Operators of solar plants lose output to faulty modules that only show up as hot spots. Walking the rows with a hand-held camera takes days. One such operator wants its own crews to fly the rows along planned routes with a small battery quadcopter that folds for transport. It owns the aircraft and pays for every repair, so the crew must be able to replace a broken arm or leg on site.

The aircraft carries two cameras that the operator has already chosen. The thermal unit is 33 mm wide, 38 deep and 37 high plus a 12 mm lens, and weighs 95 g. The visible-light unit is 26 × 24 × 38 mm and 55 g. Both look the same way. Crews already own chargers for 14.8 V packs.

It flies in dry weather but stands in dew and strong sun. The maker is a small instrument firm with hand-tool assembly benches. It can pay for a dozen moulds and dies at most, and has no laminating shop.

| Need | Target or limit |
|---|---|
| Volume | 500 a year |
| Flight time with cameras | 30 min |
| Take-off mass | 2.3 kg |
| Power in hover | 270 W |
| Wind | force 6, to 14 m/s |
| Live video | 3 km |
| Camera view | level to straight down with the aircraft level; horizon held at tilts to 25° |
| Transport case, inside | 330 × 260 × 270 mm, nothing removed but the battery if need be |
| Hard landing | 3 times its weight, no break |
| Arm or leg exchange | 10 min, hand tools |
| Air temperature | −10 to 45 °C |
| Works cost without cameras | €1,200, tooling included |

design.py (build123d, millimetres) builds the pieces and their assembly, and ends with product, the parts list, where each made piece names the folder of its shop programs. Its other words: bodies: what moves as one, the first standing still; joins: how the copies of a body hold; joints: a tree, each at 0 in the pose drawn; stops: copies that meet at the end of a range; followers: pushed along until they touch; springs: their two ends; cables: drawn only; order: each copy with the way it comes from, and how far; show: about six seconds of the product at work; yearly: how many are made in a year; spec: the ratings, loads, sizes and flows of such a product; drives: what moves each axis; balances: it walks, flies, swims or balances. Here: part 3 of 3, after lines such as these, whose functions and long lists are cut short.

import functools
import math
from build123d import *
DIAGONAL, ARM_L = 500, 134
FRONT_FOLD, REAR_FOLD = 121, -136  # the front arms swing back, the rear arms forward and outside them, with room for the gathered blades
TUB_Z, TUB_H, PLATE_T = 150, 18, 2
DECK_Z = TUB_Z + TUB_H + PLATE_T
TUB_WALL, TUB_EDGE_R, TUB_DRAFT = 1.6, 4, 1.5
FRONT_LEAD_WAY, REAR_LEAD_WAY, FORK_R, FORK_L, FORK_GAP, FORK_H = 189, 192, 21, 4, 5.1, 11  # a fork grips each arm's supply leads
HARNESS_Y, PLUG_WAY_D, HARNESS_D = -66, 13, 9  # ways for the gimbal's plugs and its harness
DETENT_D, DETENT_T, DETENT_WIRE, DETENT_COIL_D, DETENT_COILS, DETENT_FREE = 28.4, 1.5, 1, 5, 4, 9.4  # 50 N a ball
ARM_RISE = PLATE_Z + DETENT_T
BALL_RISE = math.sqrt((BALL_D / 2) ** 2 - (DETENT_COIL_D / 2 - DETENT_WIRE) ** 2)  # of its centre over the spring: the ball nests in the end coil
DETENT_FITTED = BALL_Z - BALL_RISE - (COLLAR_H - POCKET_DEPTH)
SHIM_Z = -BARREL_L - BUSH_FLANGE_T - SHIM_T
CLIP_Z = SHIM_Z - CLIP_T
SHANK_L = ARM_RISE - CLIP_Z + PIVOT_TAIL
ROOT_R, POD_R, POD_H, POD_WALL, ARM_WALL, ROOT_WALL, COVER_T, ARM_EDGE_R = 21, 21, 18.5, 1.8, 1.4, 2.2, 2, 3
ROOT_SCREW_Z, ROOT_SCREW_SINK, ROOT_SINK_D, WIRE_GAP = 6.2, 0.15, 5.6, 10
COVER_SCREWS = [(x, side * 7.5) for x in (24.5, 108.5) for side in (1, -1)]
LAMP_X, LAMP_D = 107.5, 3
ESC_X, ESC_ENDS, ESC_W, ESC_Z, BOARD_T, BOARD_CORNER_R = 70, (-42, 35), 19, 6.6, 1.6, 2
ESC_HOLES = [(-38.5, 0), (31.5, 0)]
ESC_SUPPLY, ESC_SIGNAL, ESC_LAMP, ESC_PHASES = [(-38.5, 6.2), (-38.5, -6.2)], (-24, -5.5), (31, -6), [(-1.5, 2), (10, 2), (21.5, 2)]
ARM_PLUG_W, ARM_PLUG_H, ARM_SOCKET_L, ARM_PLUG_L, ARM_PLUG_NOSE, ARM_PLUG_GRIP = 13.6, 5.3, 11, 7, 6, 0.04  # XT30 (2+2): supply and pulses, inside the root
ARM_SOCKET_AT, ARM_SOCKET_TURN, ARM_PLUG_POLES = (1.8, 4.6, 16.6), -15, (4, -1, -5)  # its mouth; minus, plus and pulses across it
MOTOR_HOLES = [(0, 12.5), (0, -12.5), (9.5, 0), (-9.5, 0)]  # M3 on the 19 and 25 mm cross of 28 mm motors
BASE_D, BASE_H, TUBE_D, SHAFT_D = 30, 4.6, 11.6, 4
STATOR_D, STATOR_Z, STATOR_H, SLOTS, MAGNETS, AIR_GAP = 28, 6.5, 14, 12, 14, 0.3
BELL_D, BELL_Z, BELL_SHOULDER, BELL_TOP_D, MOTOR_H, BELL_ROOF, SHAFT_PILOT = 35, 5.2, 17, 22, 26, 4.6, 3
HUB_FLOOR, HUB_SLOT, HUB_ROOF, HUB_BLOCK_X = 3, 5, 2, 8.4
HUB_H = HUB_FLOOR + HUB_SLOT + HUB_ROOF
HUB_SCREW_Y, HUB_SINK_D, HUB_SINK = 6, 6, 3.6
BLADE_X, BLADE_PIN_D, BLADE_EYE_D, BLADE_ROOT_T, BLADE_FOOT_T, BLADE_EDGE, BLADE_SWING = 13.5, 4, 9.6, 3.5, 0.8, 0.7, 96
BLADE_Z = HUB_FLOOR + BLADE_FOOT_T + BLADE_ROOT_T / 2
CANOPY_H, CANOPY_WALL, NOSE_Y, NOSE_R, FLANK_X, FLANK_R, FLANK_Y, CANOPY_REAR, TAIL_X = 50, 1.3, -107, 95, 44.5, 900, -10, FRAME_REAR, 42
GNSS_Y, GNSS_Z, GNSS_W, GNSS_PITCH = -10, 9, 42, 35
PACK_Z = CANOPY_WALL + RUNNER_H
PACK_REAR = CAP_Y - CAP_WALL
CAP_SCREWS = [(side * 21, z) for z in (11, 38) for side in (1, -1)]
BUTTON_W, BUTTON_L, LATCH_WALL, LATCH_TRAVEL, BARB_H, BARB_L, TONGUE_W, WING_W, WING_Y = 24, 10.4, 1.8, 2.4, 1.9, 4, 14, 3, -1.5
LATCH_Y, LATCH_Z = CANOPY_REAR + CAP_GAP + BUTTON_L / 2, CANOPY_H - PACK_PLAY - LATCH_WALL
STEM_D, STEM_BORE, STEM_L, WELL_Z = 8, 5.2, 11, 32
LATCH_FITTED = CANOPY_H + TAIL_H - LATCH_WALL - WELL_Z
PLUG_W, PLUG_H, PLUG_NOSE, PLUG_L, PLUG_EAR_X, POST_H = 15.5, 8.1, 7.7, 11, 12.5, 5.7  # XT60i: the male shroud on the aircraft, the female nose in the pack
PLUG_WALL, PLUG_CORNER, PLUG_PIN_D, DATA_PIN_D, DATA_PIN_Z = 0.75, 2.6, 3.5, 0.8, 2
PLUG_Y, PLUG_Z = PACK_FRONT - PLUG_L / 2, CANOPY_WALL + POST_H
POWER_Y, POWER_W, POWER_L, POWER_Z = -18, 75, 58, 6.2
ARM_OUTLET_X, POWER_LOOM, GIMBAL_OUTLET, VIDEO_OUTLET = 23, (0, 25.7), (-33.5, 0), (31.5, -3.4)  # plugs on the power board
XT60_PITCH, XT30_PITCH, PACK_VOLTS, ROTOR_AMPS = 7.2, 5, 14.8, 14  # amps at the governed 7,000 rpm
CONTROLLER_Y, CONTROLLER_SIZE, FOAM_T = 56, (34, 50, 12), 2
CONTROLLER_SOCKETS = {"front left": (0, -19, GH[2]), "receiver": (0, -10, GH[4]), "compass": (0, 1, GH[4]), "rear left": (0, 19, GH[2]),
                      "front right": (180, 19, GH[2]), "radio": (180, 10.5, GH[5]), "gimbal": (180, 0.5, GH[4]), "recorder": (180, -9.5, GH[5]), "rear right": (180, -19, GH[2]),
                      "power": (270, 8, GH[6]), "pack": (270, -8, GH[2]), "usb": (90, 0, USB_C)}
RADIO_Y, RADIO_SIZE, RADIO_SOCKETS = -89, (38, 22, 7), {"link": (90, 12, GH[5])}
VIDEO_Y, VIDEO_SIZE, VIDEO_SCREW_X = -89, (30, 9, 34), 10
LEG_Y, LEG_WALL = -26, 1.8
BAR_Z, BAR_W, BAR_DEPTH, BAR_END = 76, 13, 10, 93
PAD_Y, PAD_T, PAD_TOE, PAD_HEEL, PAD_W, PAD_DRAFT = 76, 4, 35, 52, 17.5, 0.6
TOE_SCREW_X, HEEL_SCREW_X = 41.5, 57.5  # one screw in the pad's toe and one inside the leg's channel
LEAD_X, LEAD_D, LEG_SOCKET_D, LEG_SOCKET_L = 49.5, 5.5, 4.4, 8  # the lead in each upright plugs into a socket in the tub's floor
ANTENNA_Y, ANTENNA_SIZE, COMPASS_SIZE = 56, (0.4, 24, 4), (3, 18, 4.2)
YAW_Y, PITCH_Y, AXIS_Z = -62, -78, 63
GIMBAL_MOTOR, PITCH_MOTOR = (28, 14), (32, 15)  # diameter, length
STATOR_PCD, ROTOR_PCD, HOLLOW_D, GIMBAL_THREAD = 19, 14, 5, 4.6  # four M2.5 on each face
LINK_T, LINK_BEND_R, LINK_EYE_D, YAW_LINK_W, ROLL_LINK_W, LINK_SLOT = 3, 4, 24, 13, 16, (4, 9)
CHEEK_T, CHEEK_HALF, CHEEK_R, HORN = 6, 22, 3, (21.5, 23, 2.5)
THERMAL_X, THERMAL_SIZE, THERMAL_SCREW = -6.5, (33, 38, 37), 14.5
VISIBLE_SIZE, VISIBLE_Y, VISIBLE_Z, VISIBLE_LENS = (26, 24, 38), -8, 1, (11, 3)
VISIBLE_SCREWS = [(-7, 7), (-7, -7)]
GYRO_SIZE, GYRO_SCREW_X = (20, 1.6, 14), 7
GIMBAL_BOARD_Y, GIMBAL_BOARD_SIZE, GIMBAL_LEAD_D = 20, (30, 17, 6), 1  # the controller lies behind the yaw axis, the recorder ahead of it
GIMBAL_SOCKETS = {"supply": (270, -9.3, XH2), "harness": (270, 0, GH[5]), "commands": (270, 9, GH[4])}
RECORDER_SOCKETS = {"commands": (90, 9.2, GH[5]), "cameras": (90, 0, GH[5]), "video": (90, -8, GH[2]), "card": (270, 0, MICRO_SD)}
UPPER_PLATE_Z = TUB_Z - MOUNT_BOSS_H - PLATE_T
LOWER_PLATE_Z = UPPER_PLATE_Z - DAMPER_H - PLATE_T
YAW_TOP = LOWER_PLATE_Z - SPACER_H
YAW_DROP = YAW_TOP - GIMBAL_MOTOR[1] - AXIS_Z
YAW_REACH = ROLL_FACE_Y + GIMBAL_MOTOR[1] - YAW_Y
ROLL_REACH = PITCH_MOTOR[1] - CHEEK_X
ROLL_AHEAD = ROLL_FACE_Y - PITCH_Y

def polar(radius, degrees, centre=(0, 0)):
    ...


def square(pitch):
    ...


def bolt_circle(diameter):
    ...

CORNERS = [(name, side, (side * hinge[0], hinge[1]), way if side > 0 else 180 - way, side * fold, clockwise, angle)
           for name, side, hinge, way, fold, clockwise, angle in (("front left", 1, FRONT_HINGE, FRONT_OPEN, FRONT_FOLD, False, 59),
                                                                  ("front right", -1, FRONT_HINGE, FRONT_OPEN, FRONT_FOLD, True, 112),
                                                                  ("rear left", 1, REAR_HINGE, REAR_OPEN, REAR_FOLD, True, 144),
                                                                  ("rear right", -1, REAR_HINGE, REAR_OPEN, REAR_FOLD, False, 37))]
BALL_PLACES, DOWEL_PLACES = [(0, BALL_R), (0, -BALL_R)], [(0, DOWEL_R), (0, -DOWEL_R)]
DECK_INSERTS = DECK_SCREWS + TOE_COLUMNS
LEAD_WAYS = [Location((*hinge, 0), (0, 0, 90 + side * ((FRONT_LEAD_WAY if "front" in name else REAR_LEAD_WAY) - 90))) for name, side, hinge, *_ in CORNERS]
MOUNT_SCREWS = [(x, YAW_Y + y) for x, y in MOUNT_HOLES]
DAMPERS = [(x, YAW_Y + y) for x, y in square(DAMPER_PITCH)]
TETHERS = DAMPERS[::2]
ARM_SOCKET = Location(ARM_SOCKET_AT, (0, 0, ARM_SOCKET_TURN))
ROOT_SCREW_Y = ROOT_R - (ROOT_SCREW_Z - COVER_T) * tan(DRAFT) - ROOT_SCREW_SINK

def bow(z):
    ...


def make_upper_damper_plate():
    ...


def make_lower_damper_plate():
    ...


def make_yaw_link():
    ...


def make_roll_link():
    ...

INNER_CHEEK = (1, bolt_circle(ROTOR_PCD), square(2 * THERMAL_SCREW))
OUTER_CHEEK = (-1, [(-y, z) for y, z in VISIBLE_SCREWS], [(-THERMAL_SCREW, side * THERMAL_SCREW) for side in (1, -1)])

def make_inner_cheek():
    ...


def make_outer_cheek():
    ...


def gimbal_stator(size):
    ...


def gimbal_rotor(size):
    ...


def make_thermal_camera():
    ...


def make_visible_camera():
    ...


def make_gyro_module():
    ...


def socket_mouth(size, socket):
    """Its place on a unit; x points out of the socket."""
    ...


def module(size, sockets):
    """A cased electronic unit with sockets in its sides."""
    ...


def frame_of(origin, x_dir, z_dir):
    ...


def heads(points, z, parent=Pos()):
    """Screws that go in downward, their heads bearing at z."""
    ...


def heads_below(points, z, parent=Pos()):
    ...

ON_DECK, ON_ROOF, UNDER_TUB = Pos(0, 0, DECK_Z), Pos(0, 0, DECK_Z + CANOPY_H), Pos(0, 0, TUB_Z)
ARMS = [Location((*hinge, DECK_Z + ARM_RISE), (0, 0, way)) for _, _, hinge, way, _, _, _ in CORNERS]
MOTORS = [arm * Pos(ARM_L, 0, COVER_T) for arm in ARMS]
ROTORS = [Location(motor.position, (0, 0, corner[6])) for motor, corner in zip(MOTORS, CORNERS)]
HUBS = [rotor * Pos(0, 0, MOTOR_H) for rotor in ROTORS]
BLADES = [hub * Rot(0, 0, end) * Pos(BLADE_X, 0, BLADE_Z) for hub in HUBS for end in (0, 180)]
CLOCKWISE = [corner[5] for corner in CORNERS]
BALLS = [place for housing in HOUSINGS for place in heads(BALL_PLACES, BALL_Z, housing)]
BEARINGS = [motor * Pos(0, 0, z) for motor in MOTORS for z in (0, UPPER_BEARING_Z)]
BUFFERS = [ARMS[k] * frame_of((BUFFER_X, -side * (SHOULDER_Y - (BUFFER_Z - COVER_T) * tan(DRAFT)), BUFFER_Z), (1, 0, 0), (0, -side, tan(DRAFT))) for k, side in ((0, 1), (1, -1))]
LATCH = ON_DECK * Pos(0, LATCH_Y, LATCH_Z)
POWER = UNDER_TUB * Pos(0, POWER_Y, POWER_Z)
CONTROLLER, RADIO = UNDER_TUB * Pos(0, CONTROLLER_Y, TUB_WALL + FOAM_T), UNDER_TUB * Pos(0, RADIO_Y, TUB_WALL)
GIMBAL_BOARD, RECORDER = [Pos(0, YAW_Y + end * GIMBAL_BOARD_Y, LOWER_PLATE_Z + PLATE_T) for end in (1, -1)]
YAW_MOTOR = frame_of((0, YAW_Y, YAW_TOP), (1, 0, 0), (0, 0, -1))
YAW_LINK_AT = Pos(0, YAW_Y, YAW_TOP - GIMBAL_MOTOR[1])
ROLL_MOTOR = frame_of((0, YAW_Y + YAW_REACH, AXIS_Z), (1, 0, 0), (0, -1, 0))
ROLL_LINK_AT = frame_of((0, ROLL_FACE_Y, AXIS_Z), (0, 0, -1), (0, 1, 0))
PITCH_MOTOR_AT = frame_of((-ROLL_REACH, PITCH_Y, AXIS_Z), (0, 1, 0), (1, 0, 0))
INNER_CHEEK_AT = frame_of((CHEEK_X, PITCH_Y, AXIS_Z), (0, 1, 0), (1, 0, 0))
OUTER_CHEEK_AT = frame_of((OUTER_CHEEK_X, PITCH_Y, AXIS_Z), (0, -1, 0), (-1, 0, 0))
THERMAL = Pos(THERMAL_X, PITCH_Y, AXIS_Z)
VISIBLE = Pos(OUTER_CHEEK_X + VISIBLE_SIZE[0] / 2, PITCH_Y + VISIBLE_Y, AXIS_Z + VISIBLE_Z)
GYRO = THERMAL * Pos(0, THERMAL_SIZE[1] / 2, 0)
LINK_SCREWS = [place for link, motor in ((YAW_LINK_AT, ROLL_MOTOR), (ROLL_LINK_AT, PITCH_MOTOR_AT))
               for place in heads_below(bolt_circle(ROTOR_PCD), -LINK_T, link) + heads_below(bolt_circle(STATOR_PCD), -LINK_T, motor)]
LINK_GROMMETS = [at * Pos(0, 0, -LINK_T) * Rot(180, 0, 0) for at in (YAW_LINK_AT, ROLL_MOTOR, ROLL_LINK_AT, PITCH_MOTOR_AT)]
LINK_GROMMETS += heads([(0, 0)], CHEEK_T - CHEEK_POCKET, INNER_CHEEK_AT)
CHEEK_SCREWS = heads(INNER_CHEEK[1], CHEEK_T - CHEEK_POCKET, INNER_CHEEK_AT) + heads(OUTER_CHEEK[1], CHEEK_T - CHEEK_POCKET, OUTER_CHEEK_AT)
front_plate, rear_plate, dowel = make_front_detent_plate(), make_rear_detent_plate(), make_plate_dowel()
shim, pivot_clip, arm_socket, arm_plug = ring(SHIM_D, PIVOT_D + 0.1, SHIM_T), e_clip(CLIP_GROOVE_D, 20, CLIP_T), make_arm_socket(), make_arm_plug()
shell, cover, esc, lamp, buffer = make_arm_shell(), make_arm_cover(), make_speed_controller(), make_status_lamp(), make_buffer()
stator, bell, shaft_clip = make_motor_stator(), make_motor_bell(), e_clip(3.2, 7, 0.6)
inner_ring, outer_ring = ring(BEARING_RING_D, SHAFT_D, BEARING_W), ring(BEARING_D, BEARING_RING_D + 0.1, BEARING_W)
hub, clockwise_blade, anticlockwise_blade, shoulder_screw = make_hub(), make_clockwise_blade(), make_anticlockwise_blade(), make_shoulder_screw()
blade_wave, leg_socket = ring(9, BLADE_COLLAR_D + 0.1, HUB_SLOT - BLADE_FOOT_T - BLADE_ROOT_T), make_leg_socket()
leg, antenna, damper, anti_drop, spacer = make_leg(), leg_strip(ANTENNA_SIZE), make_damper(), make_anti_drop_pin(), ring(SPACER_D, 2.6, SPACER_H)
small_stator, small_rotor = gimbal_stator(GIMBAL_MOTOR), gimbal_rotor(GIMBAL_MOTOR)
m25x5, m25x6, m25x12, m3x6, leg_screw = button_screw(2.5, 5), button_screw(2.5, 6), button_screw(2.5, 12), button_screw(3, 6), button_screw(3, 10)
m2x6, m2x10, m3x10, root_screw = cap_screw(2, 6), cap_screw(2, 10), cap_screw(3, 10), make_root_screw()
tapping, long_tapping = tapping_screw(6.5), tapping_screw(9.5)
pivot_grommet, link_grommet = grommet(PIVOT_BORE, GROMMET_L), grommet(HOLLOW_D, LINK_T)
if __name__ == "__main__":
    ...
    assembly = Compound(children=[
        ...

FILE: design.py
        *[arm * Location((0, 0, -SHANK_L), (180, 0, 0)) * pivot_grommet for arm in ARMS],  # Pivot grommet
        *[place * dowel for arm in ARMS for place in heads(DOWEL_PLACES, 0.05 - DETENT_T, arm)],  # Plate dowel
        *[arm * Pos(0, 0, -DETENT_T) * front_plate for arm in ARMS[:2]],  # Front detent plate
        *[arm * Pos(0, 0, -DETENT_T) * rear_plate for arm in ARMS[2:]],  # Rear detent plate
        *[arm * Pos(0, 0, SHIM_Z - ARM_RISE) * shim for arm in ARMS],  # Thrust washer
        *[arm * Pos(0, 0, CLIP_Z - ARM_RISE) * pivot_clip for arm in ARMS],  # Pivot clip
        *[arm * shell for arm in ARMS],  # Arm shell
        *[arm * cover for arm in ARMS],  # Arm cover
        *[arm * ARM_SOCKET * arm_socket for arm in ARMS],  # Arm socket
        *[arm * ARM_SOCKET * arm_plug for arm in ARMS],  # Arm plug
        *[place * long_tapping for arm in ARMS for place in heads_below(COVER_SCREWS, 0, arm)],  # Cover screw
        *[arm * frame_of((0, side * ROOT_SCREW_Y, ROOT_SCREW_Z), (1, 0, 0), (0, side, 0)) * root_screw for arm in ARMS for side in (1, -1)],  # Root screw
        *[place * buffer for place in BUFFERS],  # Buffer
        *[arm * Pos(ESC_X, 0, ESC_Z) * esc for arm in ARMS],  # Speed controller
        *[place * tapping for arm in ARMS for place in heads(ESC_HOLES, ESC_Z + BOARD_T, arm * Pos(ESC_X, 0))],  # Speed controller screw
        *[arm * Pos(LAMP_X, 0, COVER_T + 1) * Rot(180, 0, 90) * lamp for arm in ARMS],  # Status lamp
        *[motor * stator for motor in MOTORS],  # Motor stator
        *[rotor * bell for rotor in ROTORS],  # Motor bell
        *[place * inner_ring for place in BEARINGS],  # Motor bearing inner ring
        *[place * outer_ring for place in BEARINGS],  # Motor bearing outer ring
        *[rotor * Pos(0, 0, -0.62) * shaft_clip for rotor in ROTORS],  # Shaft clip
        *[place * m3x6 for motor in MOTORS for place in heads_below(MOTOR_HOLES, -COVER_T, motor)],  # Motor screw
        *[place * hub for place, clockwise in zip(HUBS, CLOCKWISE) if clockwise],  # Black hub
        *[place * hub for place, clockwise in zip(HUBS, CLOCKWISE) if not clockwise],  # Red hub
        *[place * m3x10 for at in HUBS for place in heads([(0, HUB_SCREW_Y), (0, -HUB_SCREW_Y)], HUB_H - HUB_SINK, at)],  # Hub screw
        *[place * clockwise_blade for k, place in enumerate(BLADES) if CLOCKWISE[k // 2]],  # Clockwise blade
        *[place * anticlockwise_blade for k, place in enumerate(BLADES) if not CLOCKWISE[k // 2]],  # Anticlockwise blade
        *[place * Pos(0, 0, BLADE_ROOT_T / 2) * blade_wave for place in BLADES],  # Blade wave washer
        *[place * Pos(0, 0, HUB_H - BLADE_Z) * shoulder_screw for place in BLADES],  # Blade screw
        Pos(0, YAW_Y, UPPER_PLATE_Z) * make_upper_damper_plate(),  # Upper damper plate-1
        *[place * m25x6 for place in heads_below(MOUNT_SCREWS, UPPER_PLATE_Z)],  # Mount screw
        *[place * damper for place in heads(DAMPERS, LOWER_PLATE_Z + PLATE_T)],  # Damper
        *[place * anti_drop for place in heads(TETHERS, TUB_Z)],  # Anti-drop pin
        Pos(0, YAW_Y, LOWER_PLATE_Z) * make_lower_damper_plate(),  # Lower damper plate-1
        GIMBAL_BOARD * module(GIMBAL_BOARD_SIZE, GIMBAL_SOCKETS),  # Gimbal controller-1
        RECORDER * module(GIMBAL_BOARD_SIZE, RECORDER_SOCKETS),  # Video recorder-1
        *[place * spacer for place in heads(bolt_circle(STATOR_PCD), YAW_TOP, Pos(0, YAW_Y))],  # Spacer
        *[place * m25x12 for place in heads(bolt_circle(STATOR_PCD), LOWER_PLATE_Z + PLATE_T, Pos(0, YAW_Y))],  # Yaw screw
        YAW_MOTOR * small_stator,  # Yaw motor stator-1
        YAW_MOTOR * small_rotor,  # Yaw motor rotor-1
        YAW_LINK_AT * make_yaw_link(),  # Yaw link-1
        ROLL_MOTOR * small_stator,  # Roll motor stator-1
        ROLL_MOTOR * small_rotor,  # Roll motor rotor-1
        ROLL_LINK_AT * make_roll_link(),  # Roll link-1
        PITCH_MOTOR_AT * gimbal_stator(PITCH_MOTOR),  # Pitch motor stator-1
        PITCH_MOTOR_AT * gimbal_rotor(PITCH_MOTOR),  # Pitch motor rotor-1
        *[place * m25x6 for place in LINK_SCREWS],  # Link screw
        *[place * link_grommet for place in LINK_GROMMETS],  # Link grommet
        INNER_CHEEK_AT * make_inner_cheek(),  # Inner cheek-1
        OUTER_CHEEK_AT * make_outer_cheek(),  # Outer cheek-1
        *[place * m25x5 for place in CHEEK_SCREWS],  # Cheek screw
        THERMAL * make_thermal_camera(),  # Thermal camera-1
        *[place * m2x10 for place in heads_below(INNER_CHEEK[2], 0, INNER_CHEEK_AT) + heads_below(OUTER_CHEEK[2], 0, OUTER_CHEEK_AT)],  # Camera screw
        VISIBLE * make_visible_camera(),  # Visible camera-1
        GYRO * make_gyro_module(),  # Gyro module-1
        *[GYRO * Pos(side * GYRO_SCREW_X, GYRO_SIZE[1], 0) * Rot(-90, 0, 0) * m2x6 for side in (1, -1)],  # Gyro screw
    ])


# ================================================================ the product
def copies(name, first, last=None):
    return [f"{name}-{k}" for k in range(first, (last or first) + 1)]


def share(name, corner, count):
    """The copies of a piece that belong to one corner."""
    return copies(name, corner * count + 1, (corner + 1) * count)


def point(place, *xyz):
    return [round(v, 3) for v in (place * Pos(*xyz)).position]


def way(place, *xyz, length=1):
    return [round(v * length, 4) for v in ((place * Pos(*xyz)).position - place.position).normalized()]


def tapped(d, start, end):
    return {"male": False, "d": d, "pitch": {2: 0.4, 2.5: 0.45, 3: 0.5}[d], "from": list(start), "to": list(end)}


def made(folder, material, finish, **more):
    return {"folder": folder, "material": material, "finish": finish, **more}


def bought(name, finish, material, grams, **more):
    return {"bought": name, "finish": finish, "material": material, "grams": grams, **more}


def standard(name, finish="stainless steel"):
    return {"bought": name, "finish": finish}


def gimbal_motor(axis, name, size, grams, finish):
    name = f"brushless gimbal motor {name} 12 V 5 W, hollow shaft, two ball bearings, stop pin and 14 bit magnetic encoder"
    return {f"{axis} motor stator": bought(name, finish, "aluminium", grams * 0.55, threads=[tapped(2.5, (x, y, 0), (x, y, GIMBAL_THREAD)) for x, y in bolt_circle(STATOR_PCD)]),
            f"{axis} motor rotor": bought(name, "black paint", "aluminium", grams * 0.45,
                                          threads=[tapped(2.5, (x, y, size[1]), (x, y, size[1] - GIMBAL_THREAD + 0.6)) for x, y in bolt_circle(ROTOR_PCD)])}


WHITE = "white plastic"
PACK = "hard-case smart lithium polymer battery 4S 14.8 V 10 Ah with power button, soft-start MOSFET switch, charge gauge, protection board, fuse, thermistor and female XT60i"
ROTOR_MOTOR = "brushless outrunner motor 2814, 650 rpm/V, 14.8 V 260 W, sensorless"
PIECES = {
    "Frame tub": made("frame_tub", "ASA", WHITE),
    "Deck": made("deck", "aluminium 6061-T6", "dark grey anodised aluminium"),
    "Leg": made("leg", "ASA", WHITE),
    "Canopy": made("canopy", "ASA", WHITE),
    "Canopy roof": made("canopy_roof", "ASA", WHITE),
    "Battery cap": made("battery_cap", "ASA", WHITE),
    "Battery latch": made("battery_latch", "ASA", "grey plastic"),
    "Latch spring": made("latch_spring", "stainless steel 304", "stainless steel"),
    "Power board": made("power_board", "FR4", "green plastic"),
    "Hinge housing": made("hinge_housing", "aluminium A380", "aluminium"),
    "Hinge bush": made("hinge_bush", "acetal (POM)", "black plastic"),
    "Hinge pivot": made("hinge_pivot", "aluminium 6061-T6", "aluminium"),
    "Detent spring": made("detent_spring", "stainless spring steel 301", "stainless steel"),
    "Front detent plate": made("front_detent_plate", "stainless steel 420", "stainless steel"),
    "Rear detent plate": made("rear_detent_plate", "stainless steel 420", "stainless steel"),
    "Arm shell": made("arm_shell", "PA6-GF30", WHITE),
    "Arm cover": made("arm_cover", "PA6-GF30", WHITE),
    "Speed controller": made("speed_controller", "FR4", "green plastic"),
    "Black hub": made("hub", "aluminium 6061-T6", "#202022 black anodised aluminium"),
    "Red hub": made("hub", "aluminium 6061-T6", "#c8322d red anodised aluminium"),
    "Clockwise blade": made("clockwise_blade", "PA6-GF30", "black plastic"),
    "Anticlockwise blade": made("anticlockwise_blade", "PA6-GF30", "black plastic"),
    "Upper damper plate": made("upper_damper_plate", "aluminium 6061-T6", "dark grey anodised aluminium"),
    "Lower damper plate": made("lower_damper_plate", "aluminium 6061-T6", "dark grey anodised aluminium"),
    "Yaw link": made("yaw_link", "aluminium 5052-H32", "aluminium"),
    "Roll link": made("roll_link", "aluminium 5052-H32", "aluminium"),
    "Inner cheek": made("inner_cheek", "aluminium 6061-T6", "aluminium"),
    "Outer cheek": made("outer_cheek", "aluminium 6061-T6", "aluminium"),
    "Motor stator": bought(ROTOR_MOTOR, "dark grey paint", "aluminium", 51, threads=[tapped(3, (x, y, 0), (x, y, BASE_H)) for x, y in MOTOR_HOLES]),
    "Motor bell": bought(ROTOR_MOTOR, "white paint", "aluminium", 32,
                         threads=[tapped(3, (0, y, MOTOR_H), (0, y, MOTOR_H - BELL_ROOF)) for y in (HUB_SCREW_Y, -HUB_SCREW_Y)]),
    **gimbal_motor("Yaw", "2208", GIMBAL_MOTOR, 32, "black paint"),
    **gimbal_motor("Roll", "2208", GIMBAL_MOTOR, 32, "black paint"),
    **gimbal_motor("Pitch", "2606", PITCH_MOTOR, 38, "aluminium"),
    "Thermal camera": bought("thermal camera core 640 x 512 with 13 mm lens, 12 V 2 W", "black paint", "aluminium", 95, threads=[
        *[tapped(2, (side * THERMAL_SIZE[0] / 2, y, z), (side * (THERMAL_SIZE[0] / 2 - 5), y, z)) for side in (1, -1) for y, z in square(2 * THERMAL_SCREW)],
        *[tapped(2, (x, THERMAL_SIZE[1] / 2, 0), (x, THERMAL_SIZE[1] / 2 - 5, 0)) for x in (GYRO_SCREW_X, -GYRO_SCREW_X)]]),
    "Visible camera": bought("HD video camera 12 V 3 W", "black paint", "aluminium", 55, threads=[
        tapped(2.5, (-VISIBLE_SIZE[0] / 2, y - VISIBLE_Y, z - VISIBLE_Z), (4 - VISIBLE_SIZE[0] / 2, y - VISIBLE_Y, z - VISIBLE_Z)) for y, z in VISIBLE_SCREWS]),
    "Gyro module": bought("gyro and accelerometer module for gimbals, 5 V", "black plastic", "FR4", 2),
    "Gimbal controller": bought("three-axis brushless gimbal controller with encoder inputs, serial command port and camera supply, 12 V 3 A, self-adhesive", "black plastic", "ABS", 8),
    "Video recorder": bought("two-channel video switch and geotagging microSD recorder with serial port and camera trigger, 5 V 2 W, self-adhesive", WHITE, "ABS", 8),
    "Damper": bought("silicone gimbal damping ball for 8 mm holes", "dark grey rubber", "silicone", 1.4),
    "Anti-drop pin": bought("gimbal anti-drop thumb screw M2.5", "black plastic", "PA6", 0.5, threads=[{"male": True, "d": 2.5, "pitch": 0.45, "from": [0, 0, 0], "to": [0, 0, 4]}]),
    "Spacer": bought("round spacer 4.5 x 2.6 x 6", "black anodised aluminium", "aluminium", 0.2),
    "Battery pack": bought(PACK, "dark grey plastic", "ABS", 785, threads=[tapped(2.5, (x, PACK_REAR, z), (x, PACK_REAR - 5, z)) for x, z in CAP_SCREWS]),
    "Power button": bought(PACK, "grey plastic", "ABS", 0.5),
    "Battery plug": bought("male XT60i panel plug 60 A with data pin", "yellow plastic", "PA6", 5),
    "Arm socket": bought("male XT30 (2+2) connector 15 A with two signal pins", "yellow plastic", "PA6", 1.2),
    "Arm plug": bought("female XT30 (2+2) connector 15 A with two signal pins", "yellow plastic", "PA6", 1.2),
    "Leg socket": bought("push-pull micro panel socket 4.4 mm, coaxial for an antenna or four-way for the compass", "nickel", "brass", 0.6),
    "Flight controller": bought("flight controller with gyros, accelerometers, barometer, watchdog and USB-C, 5 V 2 W", "dark grey plastic", "ABS", 20),
    "Compass": bought("three-axis compass module, 5 V, coated, self-adhesive", "grey plastic", "FR4", 0.6),

    "Foam pad": bought("double-sided damping foam tape 2 mm", "black foam", "foam", 0.5),
    "Control radio": bought("2.4 GHz control and telemetry radio, 5 V 1 W, self-adhesive", "black plastic", "ABS", 10),
    "Satellite receiver": bought("GNSS receiver with patch antenna and shield, 5 V", "green paint", "FR4", 20),
    "Video transmitter": bought("5.8 GHz video transmitter with heat sink, 12 V 4 W", "black anodised aluminium", "aluminium", 20),
    "Antenna": bought("self-adhesive flexible circuit antenna", "grey plastic", "PET", 0.3),
    "Buffer": bought("self-adhesive rubber buffer 7 x 4", "#eeeeea white rubber", "silicone", 0.15),
    "Status lamp": standard("LED 3", "clear"),
    "Blade screw": bought("low head shoulder screw 4 x 7, M3, thread lock", "stainless steel", "stainless steel", 1.1,
                          threads=[{"male": True, "d": 3, "pitch": 0.5, "from": [0, 0, HUB_FLOOR - HUB_H], "to": [0, 0, -HUB_H]}]),
    "Blade wave washer": bought("single-wave spring washer 6.2 x 9 x 0.15, free height 1.3, 10 N as fitted", "stainless steel", "stainless spring steel 301", 0.05),
    "Plate dowel": bought("ISO 8752 slotted spring pin 2 x 5", "stainless steel", "stainless spring steel 301", 0.07),
    "Pivot grommet": bought("nylon snap bushing for an 8 mm hole", "black plastic", "PA6", 0.08),
    "Link grommet": bought("nylon snap bushing for a 5 mm hole", "black plastic", "PA6", 0.04),
    "Thrust washer": bought("shim washer 12 x 24 x 0.5", "stainless steel", "stainless steel", 1.3),
    **{name: standard("BEARING 684", "steel") for name in ("Motor bearing inner ring", "Motor bearing outer ring")},
    # Balls, pockets and plates are packed with PTFE silicone grease.
    "Detent ball": standard("BALL 5"), "Pivot clip": standard("DIN6799 10"), "Shaft clip": standard("DIN6799 3.2"),
    **{name: standard("INSERT M2.5x4", "brass") for name in ("Deck insert", "Gimbal insert", "Canopy insert")}, "Leg insert": standard("INSERT M3x5", "brass"),
    **{name: standard("TAPPING 2.2x6.5") for name in ("Power board screw", "Receiver screw", "Nose screw", "Speed controller screw")},
    **{name: standard("TAPPING 2.2x9.5") for name in ("Roof screw", "Cover screw")},
    # Liquid thread lock would crack ASA, so the screws next to it have a nylon patch.
    **{name: standard("ISO7380 M2.5x6 nylon patch") for name in ("Deck screw", "Canopy screw", "Cap screw", "Mount screw")}, "Leg screw": standard("ISO7380 M3x10 nylon patch"),
    **{name: standard("ISO7380 M2.5x6 thread lock") for name in ("Housing screw", "Link screw")}, "Cheek screw": standard("ISO7380 M2.5x5 thread lock"),
    **{name: standard(f"{size} thread lock") for name, size in (("Motor screw", "ISO7380 M3x6"), ("Hub screw", "ISO4762 M3x10"), ("Root screw", "ISO10642 M2.5x6"),
                                                                ("Yaw screw", "ISO7380 M2.5x12"), ("Camera screw", "ISO4762 M2x10"), ("Gyro screw", "ISO4762 M2x6"))},
}

UP, DOWN = [0, 0, 1], [0, 0, -1]
BODIES = {"frame": ["Frame tub-1"]}
JOINS, JOINTS, STOPS, FOLLOWERS, SPRINGS, DRIVES, CABLES = [], [], [], [], [], [], []
HINGE_STEPS, ARM_STEPS, PROPELLER_STEPS = [], [], []
PARKED, GATHERED, SHOW_TURNS = {}, {}, 6
# For folding: each hub's angle to its arm, and the swing of its two blades. Gathered so, the blades of each side lie over one another like shingles.
STOWED = [(99, 92, -95), (81, 95, -92), (70, 95, -78), (110, 78, -95)]


def put(names, way=None, travel=12):
    return {"put": names, **({"from": way, "travel": travel} if way else {})}


def group(name, steps, way, travel):
    return [{"group": name, "steps": steps}, put(["@" + name], way, travel)]


for k, (corner, side, hinge, heading, fold, clockwise, angle) in enumerate(CORNERS):
    arm, rotor, n = f"{corner} arm", f"{corner} rotor", k + 1
    hand = CLOCKWISE[:k].count(clockwise)
    hub = f"{'Black' if clockwise else 'Red'} hub-{hand + 1}"
    blades = share("Clockwise blade" if clockwise else "Anticlockwise blade", hand, 2)
    plate = f"{'Front' if k < 2 else 'Rear'} detent plate-{k % 2 + 1}"
    inner, outer, bushes, balls, dowels = (share(name, k, 2) for name in ("Motor bearing inner ring", "Motor bearing outer ring", "Hinge bush", "Detent ball", "Plate dowel"))
    buffer = [f"Buffer-{n}"] * (k < 2)
    BODIES[arm] = [*[f"{name}-{n}" for name in ("Arm shell", "Arm cover", "Hinge pivot", "Pivot grommet", "Thrust washer", "Pivot clip", "Speed controller",
                                               "Arm socket", "Arm plug", "Status lamp", "Motor stator")], plate, *dowels, *outer, *buffer,
                   *share("Cover screw", k, 4), *share("Root screw", k, 2), *share("Speed controller screw", k, 2), *share("Motor screw", k, 4)]
    BODIES[rotor] = [f"Motor bell-{n}", f"Shaft clip-{n}", hub, *inner, *[c for name in ("Hub screw", "Blade wave washer", "Blade screw") for c in share(name, k, 2)]]
    JOINS += [*[[c, f"Hinge housing-{n}", "press"] for c in bushes], *[[c, seat, "press"] for c in dowels for seat in (f"Hinge pivot-{n}", plate)],
              [f"Status lamp-{n}", f"Arm cover-{n}", "glue"], [f"Arm socket-{n}", f"Arm shell-{n}", "glue"], [f"Arm plug-{n}", f"Arm socket-{n}", "press"],
              [outer[0], f"Motor stator-{n}", "press"], [outer[1], f"Motor stator-{n}", "glue"],  # retaining compound, cured under the bearings' preload
              *[[c, f"Motor bell-{n}", "press"] for c in inner], *[[c, f"Arm shell-{n}", "glue"] for c in buffer],
              [f"Pivot grommet-{n}", f"Hinge pivot-{n}", "press"], [f"Pivot clip-{n}", f"Hinge pivot-{n}", "snap"], [f"Shaft clip-{n}", f"Motor bell-{n}", "snap"]]
    across, first, second = STOWED[k]
    stowed = {rotor: (heading + across - angle + 180) % 360 - 180, f"{corner} blade 1": first, f"{corner} blade 2": second}
    run = (-360 if clockwise else 360) * SHOW_TURNS
    PARKED[rotor] = run + stowed[rotor]
    GATHERED |= {name: swing for name, swing in stowed.items() if name != rotor}
    JOINTS += [{"name": f"{corner} fold", "type": "hinge", "on": "frame", "moves": arm, "at": point(ARMS[k], 0, 0, 0), "axis": UP, "range": sorted((0, fold)),
                "holds_by": [balls[0], plate], "after": stowed},
               {"name": rotor, "type": "hinge", "on": arm, "moves": rotor, "at": point(MOTORS[k], 0, 0, STATOR_Z), "axis": UP}]
    STOPS += [{"joint": f"{corner} fold", "at": end, "between": [plate, f"Hinge housing-{n}"]} for end in (0, fold)]
    DRIVES.append({"joint": rotor, "by": [f"Motor stator-{n}", f"Motor bell-{n}"], "rated": 0.16, "peak": 0.23, "speed": 7000 * 6, "brake": False})
    for j in (0, 1):
        blade, ball, seat = f"{corner} blade {j + 1}", f"{corner} ball {j + 1}", BALLS[2 * k + j]
        BODIES[blade], BODIES[ball] = [blades[j]], [balls[j]]
        JOINTS += [{"name": blade, "type": "hinge", "on": rotor, "moves": blade, "at": point(BLADES[2 * k + j], 0, 0, 0), "axis": UP, "range": [-BLADE_SWING, BLADE_SWING],
                    "holds_by": [f"Blade wave washer-{2 * k + j + 1}", blades[j]]},
                   {"name": ball, "type": "slide", "on": "frame", "moves": ball, "at": point(seat, 0, 0, 0), "axis": UP, "range": [-0.5, 0]}]
        FOLLOWERS.append({"joint": ball, "between": [balls[j], plate], "toward": 1})
        SPRINGS.append({"copy": f"Detent spring-{2 * k + j + 1}", "from": ["frame", point(seat, 0, 0, -BALL_RISE - DETENT_FITTED)], "to": [ball, point(seat, 0, 0, -BALL_RISE)]})
    HINGE_STEPS += [*group(f"{corner} housing", [put([f"Hinge housing-{n}"]), put(bushes[:1], UP), put(bushes[1:], DOWN)], UP, 15),
                    put(share("Housing screw", k, 4), DOWN), put(share("Detent spring", k, 2), UP, 15), put(balls, UP),
                    *group(f"{corner} pivot", [put([f"Hinge pivot-{n}"]), put(dowels, DOWN), put([plate], DOWN, 25), put([f"Pivot grommet-{n}"], DOWN)], UP, 25),
                    put([f"Thrust washer-{n}"], DOWN), put([f"Pivot clip-{n}"], way(ARMS[k], -1, 0, 0), 18)]
    # The upper bearing is pressed onto the shaft while the bell lies on an anvil. It slips into the stator as the shaft is pressed into the lower bearing,
    # whose inner ring stands on a hollow anvil, so no force goes through the balls. These are the motor maker's steps
    motor = [put([f"Motor stator-{n}"]), put([outer[0], inner[0]], DOWN), *group(f"{corner} bell", [put([f"Motor bell-{n}"]), put([outer[1], inner[1]], DOWN, 25)], UP, 30),
             put([f"Shaft clip-{n}"], way(ROTORS[k], -1, 0, 0), 20)]
    # Each arm is soldered, closed and run on the bench. On the aircraft it takes one plug, on the lead that lies looped in the pivot's cup, and two screws.
    whole_arm = [put([f"Arm shell-{n}"]), *group(f"{corner} motor", motor, UP, 22), put(share("Motor screw", k, 4), DOWN), *[put([c], way(BUFFERS[k], 0, 0, 1)) for c in buffer],
                 *group(f"{corner} cover", [put([f"Arm cover-{n}"]), put([f"Status lamp-{n}"], UP), put([f"Speed controller-{n}"], UP),
                                            put(share("Speed controller screw", k, 2), UP)], DOWN, 15),
                 put(share("Cover screw", k, 4), DOWN), put([f"Arm socket-{n}"], DOWN, 22),
                 {"put": [f"Arm plug-{n}"], "path": [way(ARMS[k] * ARM_SOCKET, -1, 0, 0, length=ARM_PLUG_NOSE + 0.2), [0, 0, -22]]}]
    ARM_STEPS += [*group(arm, whole_arm, UP, 25), *[put([c], way(ARMS[k], 0, s, 0), 8) for c, s in zip(share("Root screw", k, 2), (1, -1))]]
    propeller = [put([hub])]
    for j in (0, 1):
        m = 2 * k + j + 1
        propeller += [*group(f"{corner} blade {j + 1}", [put([blades[j]]), put([f"Blade wave washer-{m}"], UP)], way(BLADES[m - 1], 1, 0, 0), 12), put([f"Blade screw-{m}"], UP)]
    PROPELLER_STEPS += [*group(f"{corner} propeller", propeller, UP, 10), put(share("Hub screw", k, 2), UP, 15)]

BODIES |= {
    "yaw": ["Yaw link-1", "Yaw motor rotor-1", "Roll motor stator-1", *copies("Link screw", 1, 8), *copies("Link grommet", 1, 2)],
    "roll": ["Roll link-1", "Roll motor rotor-1", "Pitch motor stator-1", *copies("Link screw", 9, 16), *copies("Link grommet", 3, 4)],
    "cameras": ["Inner cheek-1", "Outer cheek-1", "Pitch motor rotor-1", "Thermal camera-1", "Visible camera-1", "Gyro module-1", "Link grommet-5",
                *copies("Cheek screw", 1, 6), *copies("Camera screw", 1, 6), *copies("Gyro screw", 1, 2)],
    "battery": ["Battery pack-1", "Power button-1", "Battery cap-1", "Latch spring-1", *copies("Cap screw", 1, 4)],
    "latch": ["Battery latch-1"],
}
IN_LEGS = [["Compass-1", "Antenna-1"], ["Antenna-2", "Antenna-3"]]
JOINS += [*[[c, "Frame tub-1", "press"] for c in copies("Deck insert", 1, len(DECK_INSERTS)) + copies("Gimbal insert", 1, 6) + copies("Leg insert", 1, 8)],
          *[[c, "Canopy-1", "press"] for c in copies("Canopy insert", 1, 4)], *[[c, f"Leg-{k + 1}", "glue"] for k, strips in enumerate(IN_LEGS) for c in strips],
          *[[c, "Frame tub-1", "glue"] for c in copies("Leg socket", 1, 4)], ["Video recorder-1", "Lower damper plate-1", "glue"],
          ["Foam pad-1", "Frame tub-1", "glue"], ["Flight controller-1", "Foam pad-1", "glue"], ["Control radio-1", "Frame tub-1", "glue"],
          *[[f"Link grommet-{k + 1}", f"{'Yaw' if k < 2 else 'Roll'} link-1", "press"] for k in range(4)], ["Link grommet-5", "Inner cheek-1", "press"],
          ["Gimbal controller-1", "Lower damper plate-1", "glue"], *[[c, f"{plate} damper plate-1", "snap"] for c in copies("Damper", 1, 4) for plate in ("Upper", "Lower")]]
JOINTS += [
    {"name": "gimbal yaw", "type": "hinge", "on": "frame", "moves": "yaw", "at": point(YAW_MOTOR, 0, 0, 7), "axis": UP, "range": [-45, 45]},
    {"name": "gimbal roll", "type": "hinge", "on": "yaw", "moves": "roll", "at": point(ROLL_MOTOR, 0, 0, 7), "axis": [0, 1, 0], "range": [-35, 35]},
    {"name": "gimbal pitch", "type": "hinge", "on": "roll", "moves": "cameras", "at": point(PITCH_MOTOR_AT, 0, 0, 7), "axis": [1, 0, 0], "range": [-30, 90]},
    {"name": "battery", "type": "slide", "on": "frame", "moves": "battery", "at": point(ON_DECK, 0, 0, PACK_Z), "axis": [0, 1, 0], "range": [0, 150], "comes_out": True,
     "after": {"latch": -LATCH_TRAVEL}, "holds_by": ["Battery latch-1", "Canopy roof-1"]},
    {"name": "latch", "type": "slide", "on": "battery", "moves": "latch", "at": point(LATCH, 0, 0, 0), "axis": UP, "range": [-LATCH_TRAVEL, 0]},
]
STOPS += [{"joint": "latch", "at": 0, "between": ["Battery latch-1", "Battery cap-1"]}, {"joint": "latch", "at": -LATCH_TRAVEL, "between": ["Battery latch-1", "Battery pack-1"]},
          {"joint": "battery", "at": 0, "between": ["Battery pack-1", "Battery plug-1"]}]
SPRINGS.append({"copy": "Latch spring-1", "from": ["battery", point(ON_DECK, 0, LATCH_Y, WELL_Z)], "to": ["latch", point(ON_DECK, 0, LATCH_Y, WELL_Z + LATCH_FITTED)]})
DRIVES += [{"joint": f"gimbal {axis.lower()}", "by": [f"{axis} motor stator-1", f"{axis} motor rotor-1"], "rated": rated, "peak": peak, "speed": 90, "brake": False}
           for axis, rated, peak in (("Yaw", 0.04, 0.07), ("Roll", 0.04, 0.07), ("Pitch", 0.05, 0.08))]

LEFT, RIGHT, AFT, FORE = [1, 0, 0], [-1, 0, 0], [0, 1, 0], [0, -1, 0]
ROOF_STEPS = [put(["Canopy roof-1"]), put(["Satellite receiver-1"], DOWN, 20), put(copies("Receiver screw", 1, 4), DOWN)]
CANOPY_STEPS = [put(["Canopy-1"]), put(copies("Canopy insert", 1, 4), DOWN), put(["Battery plug-1", "Video transmitter-1"], UP, 50), put(copies("Nose screw", 1, 4), UP, 50),
                *group("roof", ROOF_STEPS, UP, 12), put(copies("Roof screw", 1, 4), DOWN)]
DECK_STEPS = [put(["Deck-1"]), *HINGE_STEPS, *group("canopy", CANOPY_STEPS, UP, 30), put(copies("Canopy screw", 1, 4), DOWN)]
CRADLE_STEPS = [put(["Pitch motor stator-1", "Pitch motor rotor-1"]), put(["Inner cheek-1"], LEFT), put([*copies("Cheek screw", 1, 4), "Link grommet-5"], LEFT),
                put(["Thermal camera-1"], LEFT), put(copies("Camera screw", 1, 4), RIGHT, 25),
                *group("visible camera", [put(["Visible camera-1"]), put(["Outer cheek-1"], RIGHT), put(copies("Cheek screw", 5, 6), RIGHT)], LEFT, 10),
                put(copies("Camera screw", 5, 6), LEFT), put(["Gyro module-1"], AFT), put(copies("Gyro screw", 1, 2), AFT)]
GIMBAL_STEPS = [put(["Yaw motor stator-1", "Yaw motor rotor-1"]), put(["Yaw link-1"], DOWN), put([*copies("Link screw", 1, 4), "Link grommet-1"], DOWN),
                put(["Roll motor stator-1", "Roll motor rotor-1"], FORE), put([*copies("Link screw", 5, 8), "Link grommet-2"], AFT),
                put(["Roll link-1"], FORE), put([*copies("Link screw", 9, 12), "Link grommet-3"], FORE),
                *group("cradle", CRADLE_STEPS, FORE, 55), put([*copies("Link screw", 13, 16), "Link grommet-4"], RIGHT),
                put(copies("Spacer", 1, 4), UP), put(["Lower damper plate-1"], UP), put(copies("Yaw screw", 1, 4), UP, 20), put(["Gimbal controller-1", "Video recorder-1"], UP)]
BATTERY_STEPS = [put(["Battery pack-1", "Power button-1"]), put(["Latch spring-1"], UP, 22), put(["Battery latch-1"], UP, 22), put(["Battery cap-1"], AFT, 15), put(copies("Cap screw", 1, 4), AFT)]
# While the tub is open, the leg sockets' leads are plugged into their units and the gimbal's leads are hung out through the floor. The hinge leads go through the pivots
# before their arm plugs are fitted; they and the canopy's leads are plugged in with the deck held over the tub. Legs, gimbal and arms then plug in from outside.
ORDER = [put(["Frame tub-1"]), put(copies("Deck insert", 1, len(DECK_INSERTS)), UP), put(copies("Gimbal insert", 1, 6) + copies("Leg insert", 1, 8), DOWN),
         put(copies("Leg socket", 1, 4), UP, 25),
         put(["Power board-1", "Foam pad-1", "Control radio-1"], UP, 20), put(copies("Power board screw", 1, 4), UP, 15), put(["Flight controller-1"], UP, 20),
         *group("deck", DECK_STEPS, UP, 20), put(copies("Deck screw", 1, len(DECK_INSERTS)), UP), *ARM_STEPS,
         *group("damper mount", [put(["Upper damper plate-1"]), put(copies("Damper", 1, 4), DOWN)], DOWN, 10), put(copies("Mount screw", 1, 4), DOWN),
         *[step for k, inward in enumerate((RIGHT, LEFT)) for step in group(f"leg {k + 1}", [put([f"Leg-{k + 1}"]), put(IN_LEGS[k], inward)], DOWN, 10)],
         put(copies("Leg screw", 1, 8), DOWN), *group("gimbal", GIMBAL_STEPS, DOWN, 12), put(copies("Anti-drop pin", 1, 2), DOWN, 28),
         *PROPELLER_STEPS, *group("battery", BATTERY_STEPS, AFT, 150)]

# Supply rails, all from the battery pack:
#   The pack goes in and out dead. Its power button, in the middle of the tail and 45 mm from the rotor discs, works its own MOSFET switch, which charges the 2 mF
#   of the aircraft over 20 ms and cuts everything off again. Its data pin tells the flight controller its charge and temperature. In flight the stop button is
#   on the remote control: the flight controller, or its watchdog, ends the pulses, and without pulses no rotor is driven.
#   Each speed controller drives its rotor motor by three phase wires, and its status lamp. The longest pulse asks for 7,000 rpm, which it governs by the back EMF:
#   14 A from the pack and 16 A in a phase. The flight controller reads the shunt and holds the sum to 60 A.
#   5 V, 2 A (1.1 A used): power board to the flight controller by the six-way loom, with the current and voltage signals; from there by a lead each to receiver,
#   compass, radio and video recorder.
#   12 V (11.3 on an empty pack), 3 A: power board to the video transmitter (0.33 A) and to the gimbal controller (1.8 A rated, 2.5 A peak; four GH contacts a pole
#   at the board, JST XH at the gimbal), whose harness runs through the hollow shafts to the three motors, their encoders, the gyro module and both cameras.
# Commands: radio to flight controller; from there one serial lead to the gimbal controller (angles, heading) and one to the video recorder (position, time,
# trigger. The recorder triggers both cameras, stores both pictures with their position, and gives one to the video transmitter.
def cable(d, colour, *legs):
    """Each leg: a body, the place of its coordinates, and points with the way the cable runs there."""
    CABLES.append({"d": d, "finish": f"{colour} rubber",
                   "through": [[body, point(place, *at), way(place, *along)] for body, place, *spots in legs for at, along in spots]})


def plugged(unit, size, socket, leaving=True):
    """The leg of a cable that starts or ends in one of a unit's sockets."""
    return ("frame", unit * socket_mouth(size, socket), ((0, 0, 0), LEFT if leaving else RIGHT))


def from_controller(name):
    return plugged(CONTROLLER, CONTROLLER_SIZE, CONTROLLER_SOCKETS[name])


def along_wall(side, name, lane, z):
    """From a socket in the flight controller's flank, forward between the power board and the tub's wall."""
    y = CONTROLLER_Y + side * CONTROLLER_SOCKETS[name][1]
    return [from_controller(name), ("frame", HERE, ((side * (lane - 14), y - 8, z), (side * 0.3, -1, 0)), ((side * lane, 8, z), FORE), ((side * lane, -50, z), FORE))]


HERE = Pos()
FLOOR_RUN, ESC_TOP, BOARD_TOP = TUB_Z + TUB_WALL + 1.3, ESC_Z + BOARD_T, TUB_Z + POWER_Z + BOARD_T
INNER_LANE, OUTER_LANE, BEND_R, BORE_X, NEST = 40, 43, 8, -1.7, 1.6
for k, (corner, side, *_) in enumerate(CORNERS):
    arm, end, socket = f"{corner} arm", 1 if k > 1 else -1, ARMS[k] * ARM_SOCKET
    for across, colour, pad, pole in zip((1, -1), ("black", "red"), ESC_SUPPLY, ARM_PLUG_POLES):
        x, lane = side * ARM_OUTLET_X - end * across * XT30_PITCH / 2, -end * across * 1.3
        run = [((side * 30 + lane, -99, FLOOR_RUN + 6), FORE)] if k < 2 else [((side * 28 + lane, 34, FLOOR_RUN), AFT), ((side * 30 + lane, 55, FLOOR_RUN), (side * 0.3, 1, 0)),
                                                                             ((side * 42, 63 - side * lane, FLOOR_RUN), (side, 0.15, 0))]
        # The loop in the cup takes the twist of folding, and lets the arm be lifted off to its plug.
        loop = [((-2, 1.3 * across, -2), UP), ((-1.5, -5.6 + 0.5 * across, 8 + 1.3 * across), (-0.3, -1, 0.5)), ((-9.8, -8.2 + across, 11.9 + 1.3 * across), (-1, 0.8, 0.3)),
                ((-14.3 - 0.3 * across, -0.5 + 1.5 * across, 13.3 + 1.3 * across), (0, 1, 0.25))]
        cable(2.6, colour, ("frame", HERE, ((x, POWER_Y + end * POWER_L / 2, BOARD_TOP + 2.6), (0, end, 0)), *run),
              ("frame", LEAD_WAYS[k], ((FORK_R + FORK_L - 1, across * 1.3, FLOOR_RUN + 3), (-1, 0, -0.25)), ((BORE_X + BEND_R, across * 1.3, FLOOR_RUN), RIGHT),
               ((BORE_X, across * 1.3, FLOOR_RUN + BEND_R), UP)),
              (arm, ARMS[k], *loop), (arm, socket, ((-ARM_PLUG_L, pole, 0), LEFT)))
        cable(2.6, colour, (arm, socket, ((ARM_SOCKET_L, pole, 0), LEFT)),
              (arm, ARMS[k], ((ROOT_R, 2 if across > 0 else -0.7, ARM_SOCKET_AT[2] - 0.4), (1, -0.15, -0.05)), ((ESC_X + pad[0] - 3.5, pad[1] / 2, ESC_TOP + 6.5), (1, across * 0.7, -0.8)),
               ((ESC_X + pad[0], pad[1], ESC_TOP + 0.6), (0, across * 0.2, -1))))
    if k < 2:
        approach = [*along_wall(side, corner, INNER_LANE, BOARD_TOP + 6), ("frame", HERE, ((side * 30, -99, FLOOR_RUN + 8.4), FORE))]
    else:
        approach = [from_controller(corner), ("frame", HERE, ((side * 48, 67, FLOOR_RUN + 5), (side, -0.2, 0)))]
    cable(1.5, "white", *approach,
          ("frame", LEAD_WAYS[k], ((FORK_R + FORK_L - 1, 0, FLOOR_RUN + 3 + NEST), (-1, 0, -0.25)), ((BORE_X + BEND_R, 0, FLOOR_RUN + NEST), RIGHT), ((BORE_X + NEST, 0, FLOOR_RUN + BEND_R), UP)),
          (arm, ARMS[k], ((0.5, 0, 0), UP), ((0, -5, 12), (-0.5, -1, 0.6)), ((-10.5, -4, 15.5), (-0.4, 1, 0.2))), (arm, socket, ((-ARM_PLUG_L, ARM_PLUG_POLES[2], 0), LEFT)))
    cable(1.5, "white", (arm, socket, ((ARM_SOCKET_L, ARM_PLUG_POLES[2], 0), LEFT)),
          (arm, ARMS[k], ((ROOT_R, -3.3, ARM_SOCKET_AT[2]), LEFT), ((38, -6, ESC_TOP + 8), (1, -0.1, -0.2)), ((ESC_X + ESC_SIGNAL[0], ESC_SIGNAL[1], ESC_TOP + 0.6), (0.2, 0, -1))))
    for j, (colour, (x, y)) in enumerate(zip(("red", "yellow", "black"), ESC_PHASES)):
        lane = 2.4 * (1 - j)
        cable(2.3, colour, (arm, ARMS[k], ((ESC_X + x, y, ESC_TOP + 0.6), (1, -0.3, 0.7)), ((ESC_X + x + 8, lane, ESC_TOP + 3.8), LEFT), ((ESC_X + ESC_ENDS[1], lane, ESC_TOP + 2.9), (1, 0, -0.45)),
                            ((ARM_L - POD_R, lane, COVER_T + 3.2), (1, 0, -0.5)), ((ARM_L - BASE_D / 2 + 0.2, lane, COVER_T + 2.2), LEFT)))
    cable(1, "white", (arm, ARMS[k], ((ESC_X + ESC_LAMP[0], ESC_LAMP[1], ESC_TOP + 0.3), (1, 0.4, 0.6)), ((LAMP_X - 2.5, -4.4, ESC_TOP + 0.8), (1, 0.5, -0.4)),
                       ((LAMP_X, -1.25, COVER_T + 4.6), (0.3, 1, -0.4))))
PLUG_BACK, PLUG_MIDDLE = PLUG_Y - PLUG_L / 2, DECK_Z + PLUG_Z + PLUG_H / 2
for across, colour in ((1, "black"), (-1, "red")):
    x = across * XT60_PITCH / 2
    cable(3.8, colour, ("frame", HERE, ((x, PLUG_BACK, PLUG_MIDDLE), FORE), ((x, PLUG_BACK - 10.5, PLUG_MIDDLE - 10.5), DOWN), ((x, PLUG_BACK, PLUG_MIDDLE - 21), AFT),
                        ((x, POWER_Y - POWER_L / 2, BOARD_TOP + 4), AFT)))
cable(1, "blue", from_controller("pack"), ("frame", HERE, ((-13, 16, BOARD_TOP + 9), (-0.1, -1, 0.3)), ((-13, -42, BOARD_TOP + 9), FORE), ((-10, -66, BOARD_TOP + 7), (0.3, -1, 0)),
                                           ((0, PLUG_BACK - 8, DECK_Z + 3), UP), ((0, PLUG_BACK, PLUG_MIDDLE + DATA_PIN_Z), AFT)))
cable(2, "grey", from_controller("power"), ("frame", POWER, ((*POWER_LOOM, BOARD_T + 2), FORE)))
cable(1.6, "grey", *along_wall(-1, "radio", OUTER_LANE, BOARD_TOP + 6), ("frame", HERE, ((-24, -68, TUB_Z + 12), (1, -0.2, -0.3))),
      plugged(RADIO, RADIO_SIZE, RADIO_SOCKETS["link"], False))
cable(1.6, "black", *along_wall(1, "receiver", OUTER_LANE, BOARD_TOP + 8),
      ("frame", HERE, ((22, -68, BOARD_TOP + 6), (-1, -0.4, 0)), ((12.5, -75, DECK_Z + 4), UP), ((13, -74, DECK_Z + 42), UP), ((10, -60, DECK_Z + 55), AFT),
       ((4, GNSS_Y - 11, DECK_Z + CANOPY_H + GNSS_Z - BOARD_T - 1.4), AFT)))
cable(1.8, "red", ("frame", POWER, ((*VIDEO_OUTLET, BOARD_T + 4), (-0.8, -0.3, 0.5)), ((12, -22, BOARD_T + 7), FORE)),
      ("frame", HERE, ((10, -70, DECK_Z - 4), (-0.1, -1, 0.1)), ((9, -81, DECK_Z + 6), (0, -0.2, 1)), ((7, VIDEO_Y - 4, DECK_Z + 20), FORE)))


def through_floor(x, y, way=DOWN):
    """One of the four leads that hang out of the tub to the gimbal."""
    return ("frame", HERE, *[((x, HARNESS_Y + y, z), way) for z in (TUB_Z + 1, UPPER_PLATE_Z + 1)[::-way[2]]])


cable(2, "black", ("frame", POWER, ((*GIMBAL_OUTLET, BOARD_T + 4), (0.3, -0.6, 0.7)), ((-31, -29, BOARD_T + 6), (0.3, -1, 0))), ("frame", HERE, ((-13, -60, TUB_Z + 7), (1, -0.3, -0.3))),
      through_floor(-4, 2.5), plugged(GIMBAL_BOARD, GIMBAL_BOARD_SIZE, GIMBAL_SOCKETS["supply"], False))
cable(1.6, "blue", *along_wall(-1, "gimbal", INNER_LANE, BOARD_TOP + 2), ("frame", HERE, ((-22, -58, TUB_Z + 5), (1, 0, -0.1)), ((-2, -58.5, TUB_Z + 6), (1, -0.3, 0))),
      through_floor(3.5, 3), plugged(GIMBAL_BOARD, GIMBAL_BOARD_SIZE, GIMBAL_SOCKETS["commands"], False))
cable(1.6, "green", *along_wall(-1, "recorder", OUTER_LANE, BOARD_TOP + 2), ("frame", HERE, ((-22, -64, TUB_Z + 6), (1, -0.1, 0)), ((-9, -65, TUB_Z + 6), (1, 0, -0.2))),
      through_floor(-4, -0.5), plugged(RECORDER, GIMBAL_BOARD_SIZE, RECORDER_SOCKETS["commands"], False))
cable(1.5, "yellow", plugged(RECORDER, GIMBAL_BOARD_SIZE, RECORDER_SOCKETS["video"]), through_floor(4, -0.5, UP),
      ("frame", HERE, ((8.5, -71, TUB_Z + 8), (0.4, -0.5, 1)), ((6.6, -83, DECK_Z + 6), (0, -0.1, 1)), ((3, VIDEO_Y - 4, DECK_Z + 24), FORE)))
y, z = YAW_Y + GIMBAL_BOARD_Y - GIMBAL_BOARD_SIZE[1] / 2, LOWER_PLATE_Z + PLATE_T + GIMBAL_BOARD_SIZE[2] / 2


def strand(k, spots, across=LEFT):
    """The way of the kth of six leads that lie round the gimbal harness's middle line, or of the seventh, on it."""
    a, b = polar((GIMBAL_LEAD_D + 0.05) * (k < 6), 60 * k)
    return [(tuple(Vector(*at) + Vector(*across) * a + Vector(*along).normalized().cross(Vector(*across)) * b), along) for at, along in spots]


for k in range(7):
    side = (1 if k in (0, 1, 5) else -1) * (k < 6)
    start = ((0, y, z), FORE) if k < 6 else ((0, 2 * YAW_Y - y, z), AFT)
    legs = [("frame", HERE, *strand(k, [start, ((0, YAW_Y, LOWER_PLATE_Z - 1), DOWN), ((0, YAW_Y, YAW_TOP), DOWN)])),
            ("yaw", YAW_LINK_AT, *strand(k, [((0, 0, -LINK_T), DOWN), ((0, 6, -LINK_T - 5), AFT), ((0, YAW_REACH - 12, -LINK_T - 5), (0, 1, -0.3))]))]
    if k in (1, 2):  # roll motor and its encoder
        legs += [("yaw", YAW_LINK_AT, ((side * 0.6, YAW_REACH - 4, GIMBAL_MOTOR[0] / 2 - YAW_DROP), DOWN))]
    else:
        legs += [("yaw", YAW_LINK_AT, *strand(k, [((0, YAW_REACH + LINK_T / 2, -LINK_T - LINK_BEND_R - 13.5), (0, 1, -0.9)), ((0, YAW_REACH + LINK_T + 6, 7 - YAW_DROP), DOWN),
                                                  ((0, YAW_REACH + LINK_T, -YAW_DROP), FORE)])),
                 ("roll", ROLL_LINK_AT, *strand(k, [((0, 0, -LINK_T + 1), DOWN), ((0, 6, -LINK_T - 4), AFT), ((0, ROLL_REACH - LINK_BEND_R - 13.5, -LINK_T / 2), (0, 1, 0.9)),
                                                    ((0, ROLL_REACH - 4, 2.4), AFT), ((0, ROLL_REACH + LINK_T + 2.5, -9), DOWN)]))]
    if k in (0, 3):  # pitch motor and its encoder
        legs += [("roll", ROLL_LINK_AT, ((side * 9.5, ROLL_REACH + LINK_T, -16), (side * 0.3, -1, -0.7)), ((side * 9.5, ROLL_REACH - 3, 12.9 - ROLL_AHEAD), DOWN))]
    if k > 3:  # supply and gyro signals from the controller; both pictures and the trigger to the recorder
        legs += [("roll", ROLL_LINK_AT, *strand(k, [((0, ROLL_REACH + LINK_T + 5, 6 - ROLL_AHEAD), DOWN), ((0, ROLL_REACH + LINK_T, -ROLL_AHEAD), FORE)])),
                 ("cameras", INNER_CHEEK_AT, *[((x, side * 1.05, z), along) for x, z, along in (
                     (-0.8, -1, UP), (-0.2, 2.8, (0.5, 0, 1)), (3.6, CHEEK_T - 1.1, LEFT), (CHEEK_HALF - 3, CHEEK_T - 1.4, LEFT), (CHEEK_HALF + 2.5, CHEEK_T + 4, UP))],
                  ((THERMAL_SIZE[1] / 2 + GYRO_SIZE[1] * abs(side), side * 4, CHEEK_T + (12 if side else 6)), (-0.5, side * 0.3, 1)))]
    cable(GIMBAL_LEAD_D, "black", *legs)
for side in (1, -1):  # yaw motor and its encoder
    cable(GIMBAL_LEAD_D, "black", ("frame", HERE, ((side * 2.8, y, z), FORE), ((side * 3.1, YAW_Y, LOWER_PLATE_Z), DOWN), ((side * 5.5, YAW_Y, YAW_TOP), DOWN)))
cable(1.2, "black", ("cameras", GYRO, ((4, GYRO_SIZE[1], -4.5), (1, 0.6, 0)), ((THERMAL_SIZE[0] / 2 + 4, 4.6, -4.5), LEFT), ((THERMAL_SIZE[0] / 2 + 12, -3, -4.5), FORE)),
      ("cameras", VISIBLE, ((-7, VISIBLE_SIZE[1] / 2, -5), FORE)))
for side, end, d, size in ((1, 1, 1.4, COMPASS_SIZE), *[(side, end, 1.1, ANTENNA_SIZE) for side, end in ((1, -1), (-1, -1), (-1, 1))]):
    spot = lambda y, z, depth: (side * (bow(z) + depth), LEG_Y + end * y, z)
    pad = lambda x, y, z: (side * x, LEG_Y + end * PAD_Y + y, TUB_Z + z)
    cable(d, "grey", ("frame", HERE, (spot(ANTENNA_Y + 7, BAR_Z, BAR_DEPTH - LEG_WALL - size[0]), (-side, end * 0.1, 0)), (spot(ANTENNA_Y + 15, BAR_Z, -1.6), (-side * 0.15, end, 0)),
                      (spot(86, BAR_Z + 2, -0.9), (0, end, 0.4)), (spot(91.6, 92, 0.4), (-side * 0.2, -end * 0.15, 1)), (spot(85.5, 120, 0.2), (-side * 0.5, -end * 0.3, 1)),
                      (spot(80, 134, -5), (-side, -end * 0.5, 0.6)), (pad(LEAD_X, 0, TUB_WALL - LEG_SOCKET_L), UP)))
    inside = [(pad(LEAD_X, 0, TUB_WALL + 3), UP)]
    if end < 0:
        cable(d, "grey", ("frame", HERE, *inside, (pad(TOE_SCREW_X + 2, 5.2, 13), (-side, 0.3, 0.4)), (pad(33, 5.5, 15), (-side, 0.2, 0)),
                          ((side * 25, RADIO_Y - 3, TUB_Z + 12), (-side, 0.4, -1)), ((side * RADIO_SIZE[0] / 2, RADIO_Y - 2, TUB_Z + 5), (-side, 0, -0.3))))
    elif side > 0:
        cable(d, "grey", ("frame", HERE, *inside, (pad(TOE_SCREW_X, 1, 12), (-1, 0.2, 0))), plugged(CONTROLLER, CONTROLLER_SIZE, CONTROLLER_SOCKETS["compass"], False))
    else:
        cable(d, "grey", ("frame", HERE, *inside, (pad(TOE_SCREW_X - 2, -1, 14), (1, -0.2, 0.2)), (pad(33, -10, 16.5), FORE), ((-OUTER_LANE, 8, TUB_Z + 16.5), FORE),
                          ((-OUTER_LANE, -50, TUB_Z + 16.5), FORE), ((-24, -73, TUB_Z + 15.5), (1, -0.5, 0)), ((-14, -80, DECK_Z + 3), UP), ((-13, VIDEO_Y - 4, DECK_Z + 30), FORE)))

spin = lambda turns: {f"{corner} rotor": (-360 if clockwise else 360) * turns for corner, _, _, _, _, clockwise, _ in CORNERS}
product = {
    "name": "Folding quadcopter drone for solar plant inspection",
    "yearly": 500,
    "pieces": PIECES, "bodies": BODIES, "joins": JOINS, "joints": JOINTS, "stops": STOPS, "followers": FOLLOWERS, "springs": SPRINGS, "drives": DRIVES,
    "cables": CABLES,
    "order": ORDER,
    "balances": True,
    "show": [{"move": {**spin(2), "gimbal pitch": 90}, "seconds": 1.1, "steady": True},
             {"move": {**spin(4), "gimbal pitch": 30, "gimbal yaw": 45, "gimbal roll": 35}, "seconds": 1.1, "steady": True},
             {"move": {**PARKED, "gimbal yaw": -45, "gimbal roll": -35}, "seconds": 1.1, "steady": True},
             {"move": {**GATHERED, "gimbal yaw": 0, "gimbal roll": 0, "gimbal pitch": 0}, "seconds": 0.9},
             {"move": {"front left fold": FRONT_FOLD, "front right fold": -FRONT_FOLD}, "seconds": 1},
             {"move": {"rear left fold": REAR_FOLD, "rear right fold": -REAR_FOLD}, "seconds": 1}],
    "spec": {"grams": 2300, "volts": PACK_VOLTS, "watts": 270, "run_hours": 0.5, "use": "outdoor", "celsius": [-10, 45]},
}
